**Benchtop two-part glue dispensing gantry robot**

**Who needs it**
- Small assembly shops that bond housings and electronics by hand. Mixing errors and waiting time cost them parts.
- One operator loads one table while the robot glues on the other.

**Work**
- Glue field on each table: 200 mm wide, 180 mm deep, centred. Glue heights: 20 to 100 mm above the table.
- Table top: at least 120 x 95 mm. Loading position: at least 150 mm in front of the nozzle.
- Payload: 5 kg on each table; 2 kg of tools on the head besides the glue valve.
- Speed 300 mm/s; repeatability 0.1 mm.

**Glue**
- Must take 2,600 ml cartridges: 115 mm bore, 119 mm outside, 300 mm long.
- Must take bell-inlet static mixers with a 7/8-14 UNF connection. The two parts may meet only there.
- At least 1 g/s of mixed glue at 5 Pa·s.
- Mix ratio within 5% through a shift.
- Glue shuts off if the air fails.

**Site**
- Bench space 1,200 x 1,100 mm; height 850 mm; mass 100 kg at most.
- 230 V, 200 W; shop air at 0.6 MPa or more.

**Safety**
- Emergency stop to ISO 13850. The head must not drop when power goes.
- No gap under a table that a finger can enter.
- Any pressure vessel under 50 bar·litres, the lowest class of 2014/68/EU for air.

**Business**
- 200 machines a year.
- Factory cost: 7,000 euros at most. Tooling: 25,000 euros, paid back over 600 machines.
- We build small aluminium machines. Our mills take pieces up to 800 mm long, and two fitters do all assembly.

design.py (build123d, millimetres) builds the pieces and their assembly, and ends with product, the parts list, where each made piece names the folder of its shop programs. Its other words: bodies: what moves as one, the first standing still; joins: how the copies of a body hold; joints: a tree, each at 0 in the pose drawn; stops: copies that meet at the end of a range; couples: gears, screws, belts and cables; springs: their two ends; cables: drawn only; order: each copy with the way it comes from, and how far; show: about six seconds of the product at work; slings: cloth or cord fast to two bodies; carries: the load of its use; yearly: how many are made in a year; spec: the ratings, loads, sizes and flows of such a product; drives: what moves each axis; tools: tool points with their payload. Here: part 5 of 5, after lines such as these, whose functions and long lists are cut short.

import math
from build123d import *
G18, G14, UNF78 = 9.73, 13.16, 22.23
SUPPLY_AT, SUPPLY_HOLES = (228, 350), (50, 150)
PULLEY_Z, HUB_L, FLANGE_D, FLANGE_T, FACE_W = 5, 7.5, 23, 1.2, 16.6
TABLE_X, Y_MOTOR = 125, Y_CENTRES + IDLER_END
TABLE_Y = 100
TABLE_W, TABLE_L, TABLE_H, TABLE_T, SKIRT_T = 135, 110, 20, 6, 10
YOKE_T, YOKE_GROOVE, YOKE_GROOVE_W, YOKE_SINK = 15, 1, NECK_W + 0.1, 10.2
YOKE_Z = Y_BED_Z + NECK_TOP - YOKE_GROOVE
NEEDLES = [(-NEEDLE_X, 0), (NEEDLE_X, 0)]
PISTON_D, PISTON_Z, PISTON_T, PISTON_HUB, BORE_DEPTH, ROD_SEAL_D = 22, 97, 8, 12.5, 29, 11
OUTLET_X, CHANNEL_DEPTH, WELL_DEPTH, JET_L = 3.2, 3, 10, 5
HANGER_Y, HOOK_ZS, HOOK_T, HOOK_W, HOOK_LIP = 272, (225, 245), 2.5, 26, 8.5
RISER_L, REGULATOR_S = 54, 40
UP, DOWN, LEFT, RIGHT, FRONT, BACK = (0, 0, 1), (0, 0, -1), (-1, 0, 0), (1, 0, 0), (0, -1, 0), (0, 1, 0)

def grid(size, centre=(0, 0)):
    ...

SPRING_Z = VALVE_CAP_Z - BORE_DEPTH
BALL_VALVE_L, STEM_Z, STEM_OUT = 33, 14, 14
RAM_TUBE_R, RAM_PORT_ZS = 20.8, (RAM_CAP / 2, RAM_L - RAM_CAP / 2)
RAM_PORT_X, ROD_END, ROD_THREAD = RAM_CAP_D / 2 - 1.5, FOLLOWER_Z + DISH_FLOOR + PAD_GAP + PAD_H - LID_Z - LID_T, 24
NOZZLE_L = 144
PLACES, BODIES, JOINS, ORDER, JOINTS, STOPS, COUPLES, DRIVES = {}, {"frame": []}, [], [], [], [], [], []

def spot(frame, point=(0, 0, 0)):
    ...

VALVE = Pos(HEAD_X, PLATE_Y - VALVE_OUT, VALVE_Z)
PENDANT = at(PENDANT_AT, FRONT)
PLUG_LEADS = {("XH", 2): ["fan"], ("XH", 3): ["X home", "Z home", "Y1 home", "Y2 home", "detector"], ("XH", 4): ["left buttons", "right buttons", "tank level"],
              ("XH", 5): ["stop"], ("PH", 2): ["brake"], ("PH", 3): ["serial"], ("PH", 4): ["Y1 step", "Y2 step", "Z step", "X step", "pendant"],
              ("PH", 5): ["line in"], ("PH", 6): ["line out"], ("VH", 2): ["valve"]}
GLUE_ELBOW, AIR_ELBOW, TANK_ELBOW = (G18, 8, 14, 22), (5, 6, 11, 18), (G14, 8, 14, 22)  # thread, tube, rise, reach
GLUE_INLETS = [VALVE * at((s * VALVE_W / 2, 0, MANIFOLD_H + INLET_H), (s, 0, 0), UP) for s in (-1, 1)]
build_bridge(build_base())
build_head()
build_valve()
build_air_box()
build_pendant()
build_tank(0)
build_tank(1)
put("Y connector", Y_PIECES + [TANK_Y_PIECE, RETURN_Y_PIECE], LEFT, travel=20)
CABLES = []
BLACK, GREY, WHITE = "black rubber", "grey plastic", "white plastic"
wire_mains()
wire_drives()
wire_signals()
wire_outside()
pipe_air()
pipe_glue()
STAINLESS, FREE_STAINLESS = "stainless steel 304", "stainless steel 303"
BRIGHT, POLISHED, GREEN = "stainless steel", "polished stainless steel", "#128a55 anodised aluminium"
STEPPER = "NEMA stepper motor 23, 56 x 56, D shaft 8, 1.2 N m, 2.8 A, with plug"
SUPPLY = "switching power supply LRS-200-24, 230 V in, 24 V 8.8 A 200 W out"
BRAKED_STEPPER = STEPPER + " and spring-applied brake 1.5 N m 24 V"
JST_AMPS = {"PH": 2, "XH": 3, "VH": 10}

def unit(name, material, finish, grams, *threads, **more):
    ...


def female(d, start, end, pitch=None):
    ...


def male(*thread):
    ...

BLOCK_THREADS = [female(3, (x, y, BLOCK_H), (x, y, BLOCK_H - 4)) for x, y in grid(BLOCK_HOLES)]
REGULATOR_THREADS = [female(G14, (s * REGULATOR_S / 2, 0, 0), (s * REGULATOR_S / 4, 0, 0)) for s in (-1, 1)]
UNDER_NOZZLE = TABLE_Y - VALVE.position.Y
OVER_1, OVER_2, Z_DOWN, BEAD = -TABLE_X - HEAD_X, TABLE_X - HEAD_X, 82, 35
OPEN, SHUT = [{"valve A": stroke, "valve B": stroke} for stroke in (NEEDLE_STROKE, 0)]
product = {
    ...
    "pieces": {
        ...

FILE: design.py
        "Dowel 5x20": {"bought": "ISO2338 5x20"},
        "Clinch nut": {"bought": "CLINCH M3"},
        "Clinch stud": {"bought": "STUD M4x12"},
        "Clinch standoff": {"bought": "STANDOFF M3x10"},
        "Bearing inner ring": {"bought": "BEARING 695"},
        "Bearing outer ring": {"bought": "BEARING 695"},
        "E-clip": {"bought": "DIN6799 8"},
        "Piston ring": {"bought": "ORING 18x2", "material": "rubber FKM"},
        "Cap ring": unit("FKM sealing ring of 2 mm cord, 42 inside, laid in an oval groove", "rubber FKM", BLACK, 0.8),
        "Outlet ring": {"bought": "ORING 13x2.5", "material": "rubber EPDM"},
        "Nose ring": {"bought": "ORING 35x2", "material": "rubber FKM"},
        "Rod ring": {"bought": "ORING 15.5x2.5", "material": "rubber FKM"},
        "Lid ring": {"bought": "ORING 150x3", "material": "rubber FKM"},
        "Follower ring": {"bought": "ORING 108x4", "material": "rubber EPDM"},
        "Box standoff": unit("male-female hexagon standoff M4 x 70 + 8", "brass", "nickel", 24, male(4, 0, -8), female(4, 70, 60)),
        "Grommet": unit("rubber grommet for a 12 mm hole, 12 x 8, 1.5 mm panel", "rubber", "black rubber", 0.8),
        "Round strain relief": unit("strain relief bushing, hole 10 x 9, round cord 5", "PA6", "black plastic", 0.95),
        "Flat strain relief": unit("strain relief bushing, hole 8 x 7.3, flat cord 5 x 2.6", "PA6", "black plastic", 0.56),
        "Side bush": unit("rubber cable bush for a 20 mm hole, 10 mm wall", "rubber", "black rubber", 1.5),
        "Beam bush": unit("rubber cable bush for a 16 mm hole, 4 mm wall", "rubber", "black rubber", 0.7),
        "Lead bush": unit("rubber cable bush for a 9 mm hole, 6 mm wall", "rubber", "black rubber", 0.4),
        "Foot": unit("rubber foot with stud 40 x 25, M8 x 16, 72 kg", "rubber on a steel stud", "black rubber", 52, male(8, 0, 16)),
        "X rail": unit("profile rail and carriages miniature 15, standard, 630 long, 4.61 kN", "bearing steel", "ground steel", 668),
        "X block": unit("profile rail and carriages miniature 15, standard, 630 long, 4.61 kN", "bearing steel", "ground steel", 59, *BLOCK_THREADS),
        "X belt": unit("timing belt round-tooth 3 mm, 15 wide, cut 1260 long", "rubber", "black rubber", 42, flexible=True),
        "Y rail": unit("profile rail and carriages miniature 15, standard, 430 long, 4.61 kN", "bearing steel", "ground steel", 456),
        "Y block": unit("profile rail and carriages miniature 15, standard, 430 long, 4.61 kN", "bearing steel", "ground steel", 59, *BLOCK_THREADS),
        "Y belt": unit("timing belt round-tooth 3 mm, 15 wide, cut 876 long", "rubber", "black rubber", 29, flexible=True),
        "Z rail": unit("profile rail and carriages miniature 15, standard, 230 long, 4.61 kN", "bearing steel", "ground steel", 244),
        "Z block": unit("profile rail and carriages miniature 15, standard, 230 long, 4.61 kN", "bearing steel", "ground steel", 59, *BLOCK_THREADS),
        "Z belt": unit("timing belt round-tooth 3 mm, 15 wide, cut 546 long", "rubber", "black rubber", 18, flexible=True),
        "Motor": unit(STEPPER, "laminated steel", "black paint", 480),
        "Motor rotor": unit(STEPPER, "steel", "ground steel", 220),
        "Z motor": unit(BRAKED_STEPPER, "laminated steel", "black paint", 480),
        "Z motor rotor": unit(BRAKED_STEPPER, "steel", "ground steel", 230),
        "Z motor brake": unit(BRAKED_STEPPER, "steel", "zinc steel", 450),
        "Pulley": unit("timing pulley HTD 3M, 20 teeth, 15 mm belt, bore 8", "aluminium 6061", "aluminium", 13,
                       female(4, (3.5, 0, HUB_L / 2), (8, 0, HUB_L / 2)), female(4, (0, 3.5, HUB_L / 2), (0, 8, HUB_L / 2))),
        "Buffer": unit("flanged buffer bush 10 x 24, collar 16, tight on an 8 mm pin", "polyurethane rubber", "black rubber", 2),
        "Home sensor": unit("slotted photo sensor, 5 mm slot, NPN, 5 to 24 V", "PBT", "black plastic", 4),
        "Workpiece detector": unit("laser distance sensor with background suppression, 35 to 300 mm, taught window of 1 mm, NPN, 24 V", "PBT", "light grey plastic", 15),
        "Drag chain": unit("closed drag chain 16 x 33, R40, 37 links, with end brackets", "PA6", "black plastic", 290, flexible=True),
        "Power supply": unit(SUPPLY, "aluminium", "aluminium", 660,
                             *[female(4, (x, y, 0), (x, y, 5)) for x, y in grid(SUPPLY_HOLES)]),
        "Terminal cover": unit(SUPPLY, "PC", "clear", 3),
        "Driver": unit("two-phase microstepping stepper driver, 20 to 50 V, 4.2 A", "aluminium", "black paint", 270),
        "Fan": unit("axial fan 60 x 60 x 25, 24 V 2 W, 38 m3/h", "PBT", "black plastic", 38),
        "Fan rotor": unit("axial fan 60 x 60 x 25, 24 V 2 W, 38 m3/h", "PBT", "black plastic", 26),
        "Mains inlet": unit("IEC appliance inlet C14, 10 A, with fuse T5A, snap-in, 1.5 mm panel", "PA6", "black plastic", 17),
        "Mains switch": unit("mains rocker switch KCD4, 2-pole, lit, 16 A 230 V", "PA66", "black plastic", 11),
        "Mains switch rocker": unit("mains rocker switch KCD4, 2-pole, lit, 16 A 230 V", "PC", "red plastic", 4),
        "Push button": unit("stainless push button switch GQ19, momentary, 5 A", STAINLESS, BRIGHT, 25, male(19, 0, -16, 1)),
        "Push button cap": unit("stainless push button switch GQ19, momentary, 5 A", STAINLESS, BRIGHT, 4),
        "Button nut": unit("panel nut M19x1", "brass", "nickel", 4, female(19, 0, 3, 1)),
        "Stop button": unit("emergency stop button 22 mm, 30 mm head, twist release, 2 NC, short body", "PA6", "yellow plastic", 25, male(22, 0, -13, 1.5)),
        "Stop button head": unit("emergency stop button 22 mm, 30 mm head, twist release, 2 NC, short body", "PA6", "red plastic", 9),
        "Stop button nut": unit("knurled fixing ring M22x1.5", "PA6", "grey plastic", 3, female(22, 0, 5, 1.5)),
        "Round socket": unit("round panel socket GX16, rear-mounted, 4 pins, 5 A", "zinc", "nickel", 12, male(16, 0, 9, 1)),
        "Output socket": unit("round panel socket GX16, rear-mounted, 5 pins, 5 A", "zinc", "nickel", 12, male(16, 0, 9, 1)),
        "Socket nut": unit("panel nut M16x1", "brass", "nickel", 2, female(16, 0, 2.5, 1)),
        "Serial socket": unit("D-sub socket, 9 pins, solder cups", "PBT", "#2f5fa8 plastic", 6),
        "Earth tag": unit("ring terminal M4, 1.5 mm2", "copper", "tin", 1),
        "Toothed washer": unit("toothed lock washer DIN6797 A 4.3, drawn pressed flat", "spring steel", "zinc steel", 0.1),
        "Power plug": unit("plug-in terminal block with header, 2 poles, 5.08 mm, 12 A", "PA66", "green plastic", 4),
        **{f"Signal plug {series}{poles}": unit(f"keyed wire-to-board connector {series}, {poles} poles, {JST_AMPS[series]} A", "PA66", "white plastic", 1)
           for series, poles in PLUG_LEADS},
        "Display": unit("LCD module 320 x 240, SPI, 5 V", "glass", "#4d5563 plastic", 35),
        "Keypad": unit("self-adhesive membrane keypad, 4 x 9 keys, tail 14 wide with 13 lines at 1 mm", "PET", "#a9cde0 plastic", 7),
        "Tail socket": unit("flat cable connector, side entry, 13 poles, 1 mm pitch", "PA66", "white plastic", 0.3),
        "Lead plug": unit("keyed wire-to-board connector PH, side entry, 4 poles, 2 A", "PA66", "white plastic", 0.6),
        "Pendant lamp": unit("5 mm LED on a 7 mm spacer, white, 3 mA", "PC", "white plastic", 0.4),
        "Ferrite": unit("cable ferrite 24 x 26 for a 6 mm lead", "ferrite", "black plastic", 35),
        "Rod seal": unit("pneumatic rod seal 6 x 11 x 4", "rubber NBR", "black rubber", 0.3),
        "Packing": unit("spring-energised PTFE lip seal 6 x 9 x 2.5", "PTFE", "white plastic", 0.15, flexible=True),
        "Bearing spacer": unit("distance sleeve 5.1 x 7 x 7", "steel", "zinc steel", 1),
        "Valve spring": unit("compression spring 1.8 x 20, free length 33, 4 active coils, ends ground, 4.4 N/mm", "music wire", "zinc steel", 6.5),
        "Sealing nut": unit("sealing lock nut M5, 8 high", "brass", "brass", 2.4, female(5, 0, 8)),
        "Glue elbow": unit("push-in elbow PL8-G01, G1/8, 8 mm tube, 10 bar", "PBT", "#3f6fe0 plastic", 14, male(G18, 0, -5.5)),
        "Air elbow": unit("push-in elbow PL6-M5, 6 mm tube, 10 bar", "PBT", "black plastic", 5, male(5, 0, -4)),
        "Tank elbow": unit("push-in elbow PL8-G02, G1/4, 8 mm tube, 10 bar", "PBT", "black plastic", 18, male(G14, 0, -5.5)),
        "Mixer": unit("static mixing nozzle, bell inlet, 6.6 mm bore", "PP", "#9aa0a8 plastic", 6),
        "Jet": unit("screw-in orifice M4 x 5, bore 2", FREE_STAINLESS, BRIGHT, 0.3, male(4, 0, -JET_L)),
        "Glue union": unit("push-in bulkhead union M14x1 with non-return poppet, EPDM seals, 8 mm tube, 10 bar", "PBT", "#1c2050 plastic", 12, male(14, 0, -17, 1)),
        "Glue union nut": unit("panel nut M14x1", "brass", "black paint", 3, female(14, 0, 4, 1)),
        "Air union": unit("push-in bulkhead union M12x1, 10 bar", "brass", "nickel", 20, male(12, 0, -17, 1)),
        "Air union nut": unit("panel nut M12x1", "brass", "nickel", 3, female(12, 0, 4, 1)),
        "Gauge": unit("panel pressure gauge 40, 0 to 10 bar, push-in back entry", "steel", "black paint", 70, male(40, 0, -12, 1.5)),
        "Gauge dial": unit("panel pressure gauge 40, 0 to 10 bar, push-in back entry", "aluminium", "white paint", 2),
        "Gauge nut": unit("knurled fixing ring M40x1.5", "PA6", "black plastic", 3, female(40, 0, 5, 1.5)),
        "Panel regulator": unit("panel air regulator, 0.05 to 0.85 MPa, push-in ports", "aluminium", "black plastic", 160, male(30, 0, 10)),
        "Regulator nut": unit("knurled fixing ring M30x1.5", "PA6", "black plastic", 5, female(30, 0, 8)),
        "Solenoid valve": unit("pneumatic solenoid valve 5/2, push-in ports, 24 V DC 3 W", "aluminium", "aluminium", 140),
        "Ball valve": unit("miniature shut-off ball cock G1/4 with wing handle, 15 bar", "brass", "nickel", 62, male(G14, 0, -9), female(G14, BALL_VALVE_L, BALL_VALVE_L - 9)),
        "Ball valve handle": unit("miniature shut-off ball cock G1/4 with wing handle, 15 bar", "PA6", "black plastic", 4),
        "Hand valve": unit("rotary hand valve 5/2 with detent, push-in ports, 6 mm tube, 10 bar", "aluminium", "aluminium", 85),
        "Hand valve handle": unit("rotary hand valve 5/2 with detent, push-in ports, 6 mm tube, 10 bar", "PBT", "#3f6fe0 plastic", 4),
        "Main cock": unit("miniature venting ball cock G1/4 with wing handle, 15 bar", "brass", "nickel", 62, male(G14, 0, -9), female(G14, BALL_VALVE_L, BALL_VALVE_L - 9)),
        "Main cock handle": unit("miniature venting ball cock G1/4 with wing handle, 15 bar", "PA6", "red plastic", 4),
        "Filter regulator": unit("air filter regulator G1/4 with gauge, water trap and bracket, 0.05 to 0.85 MPa", "aluminium", "black plastic", 260, *REGULATOR_THREADS),
        "Air tee": unit("push-in branch tee G1/4, 6 mm tube, 10 bar", "PBT", "black plastic", 20, male(G14, 0, -8)),
        "Glue fitting": unit("push-in fitting G1/4, 8 mm tube, straight, 10 bar", "brass", "nickel", 20, male(G14, 0, -8)),
        "Air fitting": unit("push-in fitting G1/4, 6 mm tube, straight, 10 bar", "brass", "nickel", 19, male(G14, 0, -8)),
        "Y connector": unit("push-in Y connector, 6 mm tube, 10 bar", "PBT", "#1c1c38 plastic", 9),
        "Speed controller": unit("banjo flow control valve G1/8, 6 mm tube", "brass", "black plastic", 18, male(G18, 0, -5)),
        "Riser": unit("long hexagon nipple with union, G1/4 x 72", STAINLESS, BRIGHT, 80, male(G14, 0, -9), male(G14, RISER_L, RISER_L + 9)),
        "Tank regulator": unit("air regulator G1/4 with gauge, 0.05 to 0.85 MPa", "aluminium", "black plastic", 200, *REGULATOR_THREADS),
        "Relief valve": unit("safety relief valve G1/4, set to 0.7 MPa", "brass", "brass", 50, male(G14, 0, -9)),
        "Vent cock": unit("needle vent cock G1/4", "brass", "brass", 65, male(G14, 0, -9)),
        "Ram": unit("round air cylinder 40 x 250, magnetic piston, 750 N at 6 bar", "stainless steel 304 and aluminium", POLISHED, 640,
                    male(30, 0, -22), *[female(G18, (RAM_PORT_X, 0, z), (RAM_PORT_X - 7, 0, z)) for z in RAM_PORT_ZS]),
        "Ram rod": unit("round air cylinder 40 x 250, magnetic piston, 750 N at 6 bar", "steel", "chrome", 640, male(12, ROD_END, ROD_END - ROD_THREAD)),
        "Level switch": unit("reed switch for round cylinders, two-wire, 24 V 100 mA", "PBT", "black plastic", 2),
        "Switch band": unit("band clip with screw for a cylinder switch, bore 40", STAINLESS, POLISHED, 2, flexible=True),
        "Cartridge": unit("glue cartridge 2,600 ml, empty", "HDPE", "white plastic", 240),
        "Bleed screw": unit("knurled thumb screw M5 x 12, with collar, head 20 x 11.5", FREE_STAINLESS, BRIGHT, 15.7, male(5, 0, -12)),
        "Bleed washer": unit("ptfe washer M5, 5.3 x 10 x 1", "PTFE", "white plastic", 0.12),
        "Swing bolt": unit("swing bolt DIN444 B M10 x 90, stainless A2", STAINLESS, BRIGHT, 70, male(10, 55, 90)),
        "Ring nut": unit("hand eye nut M10, stainless A2", STAINLESS, POLISHED, 58, female(10, 0, 16)),
        "Clevis pin": unit("grooved clevis pin 10 x 30, stainless A2", STAINLESS, BRIGHT, 23),
    },
    "bodies": BODIES,
    "joins": JOINS,
    "joints": JOINTS,
    "stops": STOPS,
    "couples": COUPLES,
    "drives": DRIVES,
    "springs": [{"copy": f"Valve spring-{k}", "from": ["slide", spot(VALVE, (x, y, SPRING_Z))], "to": [f"needle {letter}", spot(VALVE, (x, y, PISTON_Z + PISTON_HUB))]}
                for k, letter, (x, y) in zip((1, 2), "AB", NEEDLES)],
    "slings": [["Drag chain-1", "frame", "head"]],
    "tools": [{"on": "Mixer-1", "at": spot(VALVE, (0, 0, -NOZZLE_L)), "payload_kg": 2},
              *[{"on": f"Table-{k}", "at": [x, TABLE_Y, YOKE_Z + YOKE_T + TABLE_H], "payload_kg": 5} for k, x in ((1, -TABLE_X), (2, TABLE_X))]],
    "carries": [{"on": ["Table-1"], "newtons": 50}, {"on": ["Table-2"], "newtons": 50}],
    # Rails: 230 V 1.2 A, fused inlet - mains switch - power supply; earth to its own stud in the floor pan.
    #   Supply, rear cover and front panel each have an earth wire from a further stud; the frame is bonded by the pan's screws in bare threads.
    #   24 V 8.8 A, power supply - control board; 24 V 7 A for the drives, through two force-guided relays and a soft start; 5 V 1 A, the board's converter.
    #   24 V 1.1 A for the small loads; behind it the brake has a resettable fuse of 0.5 A and the valve one of 0.3 A. The two line sockets have their own, 0.5 A.
    # X, Y1, Y2 and Z motors (2.8 A a phase): one 4.2 A driver each, fed by a power plug and a step plug; 4 x 0.5 mm2 to the motor.
    #   Only one table moves at a time, and the resting one's driver halves its motor current.
    # Z brake (24 V 0.2 A): output "brake". Valve solenoid (3 W): output "valve". Fan (2 W): plug "fan". Pendant: 5 V and serial line.
    # Home sensors, workpiece detector, level switches, buttons and line inputs: optocouplers at "... home", "detector", "tank level", "... buttons" and "line in".
    # Stop button, plug "stop": each contact feeds one relay, and the brake or the valve. These drop at once, the relays 0.1 s later, so Z is braked before it is let go.
    #   If the supply sinks under 23 V the processor drops the brake, while a capacitor holds the Z driver for 50 ms.
    # X and Z leads rise in the left column; those of Z go on through the drag chain.
    "cables": CABLES,
    "order": ORDER,
    "show": [{"move": {"X": OVER_1 - BEAD, "Y1": UNDER_NOZZLE + BEAD}, "seconds": 0.8},
             {"move": {"Z": Z_DOWN}, "seconds": 0.4},
             {"move": OPEN, "seconds": 0.1},
             {"move": {"X": OVER_1 + BEAD}, "seconds": 0.4},
             {"move": {"Y1": UNDER_NOZZLE - BEAD, "ram A": 2, "ram B": 2}, "seconds": 0.4},
             {"move": {"X": OVER_1 - BEAD}, "seconds": 0.4},
             {"move": {"Y1": UNDER_NOZZLE + BEAD}, "seconds": 0.4},
             {"move": {**SHUT, "Z": 20}, "seconds": 0.3},
             {"move": {"X": OVER_2 - BEAD, "Y1": 0}, "seconds": 0.9},
             {"move": {"Y2": UNDER_NOZZLE + BEAD}, "seconds": 0.8},
             {"move": {"Z": Z_DOWN, **OPEN}, "seconds": 0.3},
             {"move": {"X": OVER_2 + BEAD}, "seconds": 0.4},
             {"move": {"Y2": UNDER_NOZZLE - BEAD, "ram A": 4, "ram B": 4}, "seconds": 0.4},
             {"move": {**SHUT, "Z": 0}, "seconds": 0.3},
             {"move": {"X": 0, "Y2": 0}, "seconds": 0.9}],
    # With the tanks at 0.6 MPa the valve gives about 140 g in 5 s at 0.3 Pa s, and 9 g at 5 Pa s.
    # The jets set the ratio and the tank pressures trim it: 0.01 MPa moves it by 2%. There is no pump, so it is weighed again when the glue's temperature changes.
    "spec": {"grams": 85000, "volts": 230, "watts": 200,
             "loads": [{"in": "Barrel-1", "bar": 7}, {"in": "Valve body-1", "bar": 7}, {"on": "Pendant hook-1", "newtons": 100, "way": DOWN, "at": spot(PENDANT, (0, HANGER_Y, -13))}],
             "flows": [{"of": "glue", "bar": 6, "in": spot(inlet, (GLUE_ELBOW[3] - 2, 0, GLUE_ELBOW[2])), "out": spot(VALVE, (0, 0, 14 - NOZZLE_L)),
                        "open": OPEN, "shut": SHUT} for inlet in GLUE_INLETS]},
}
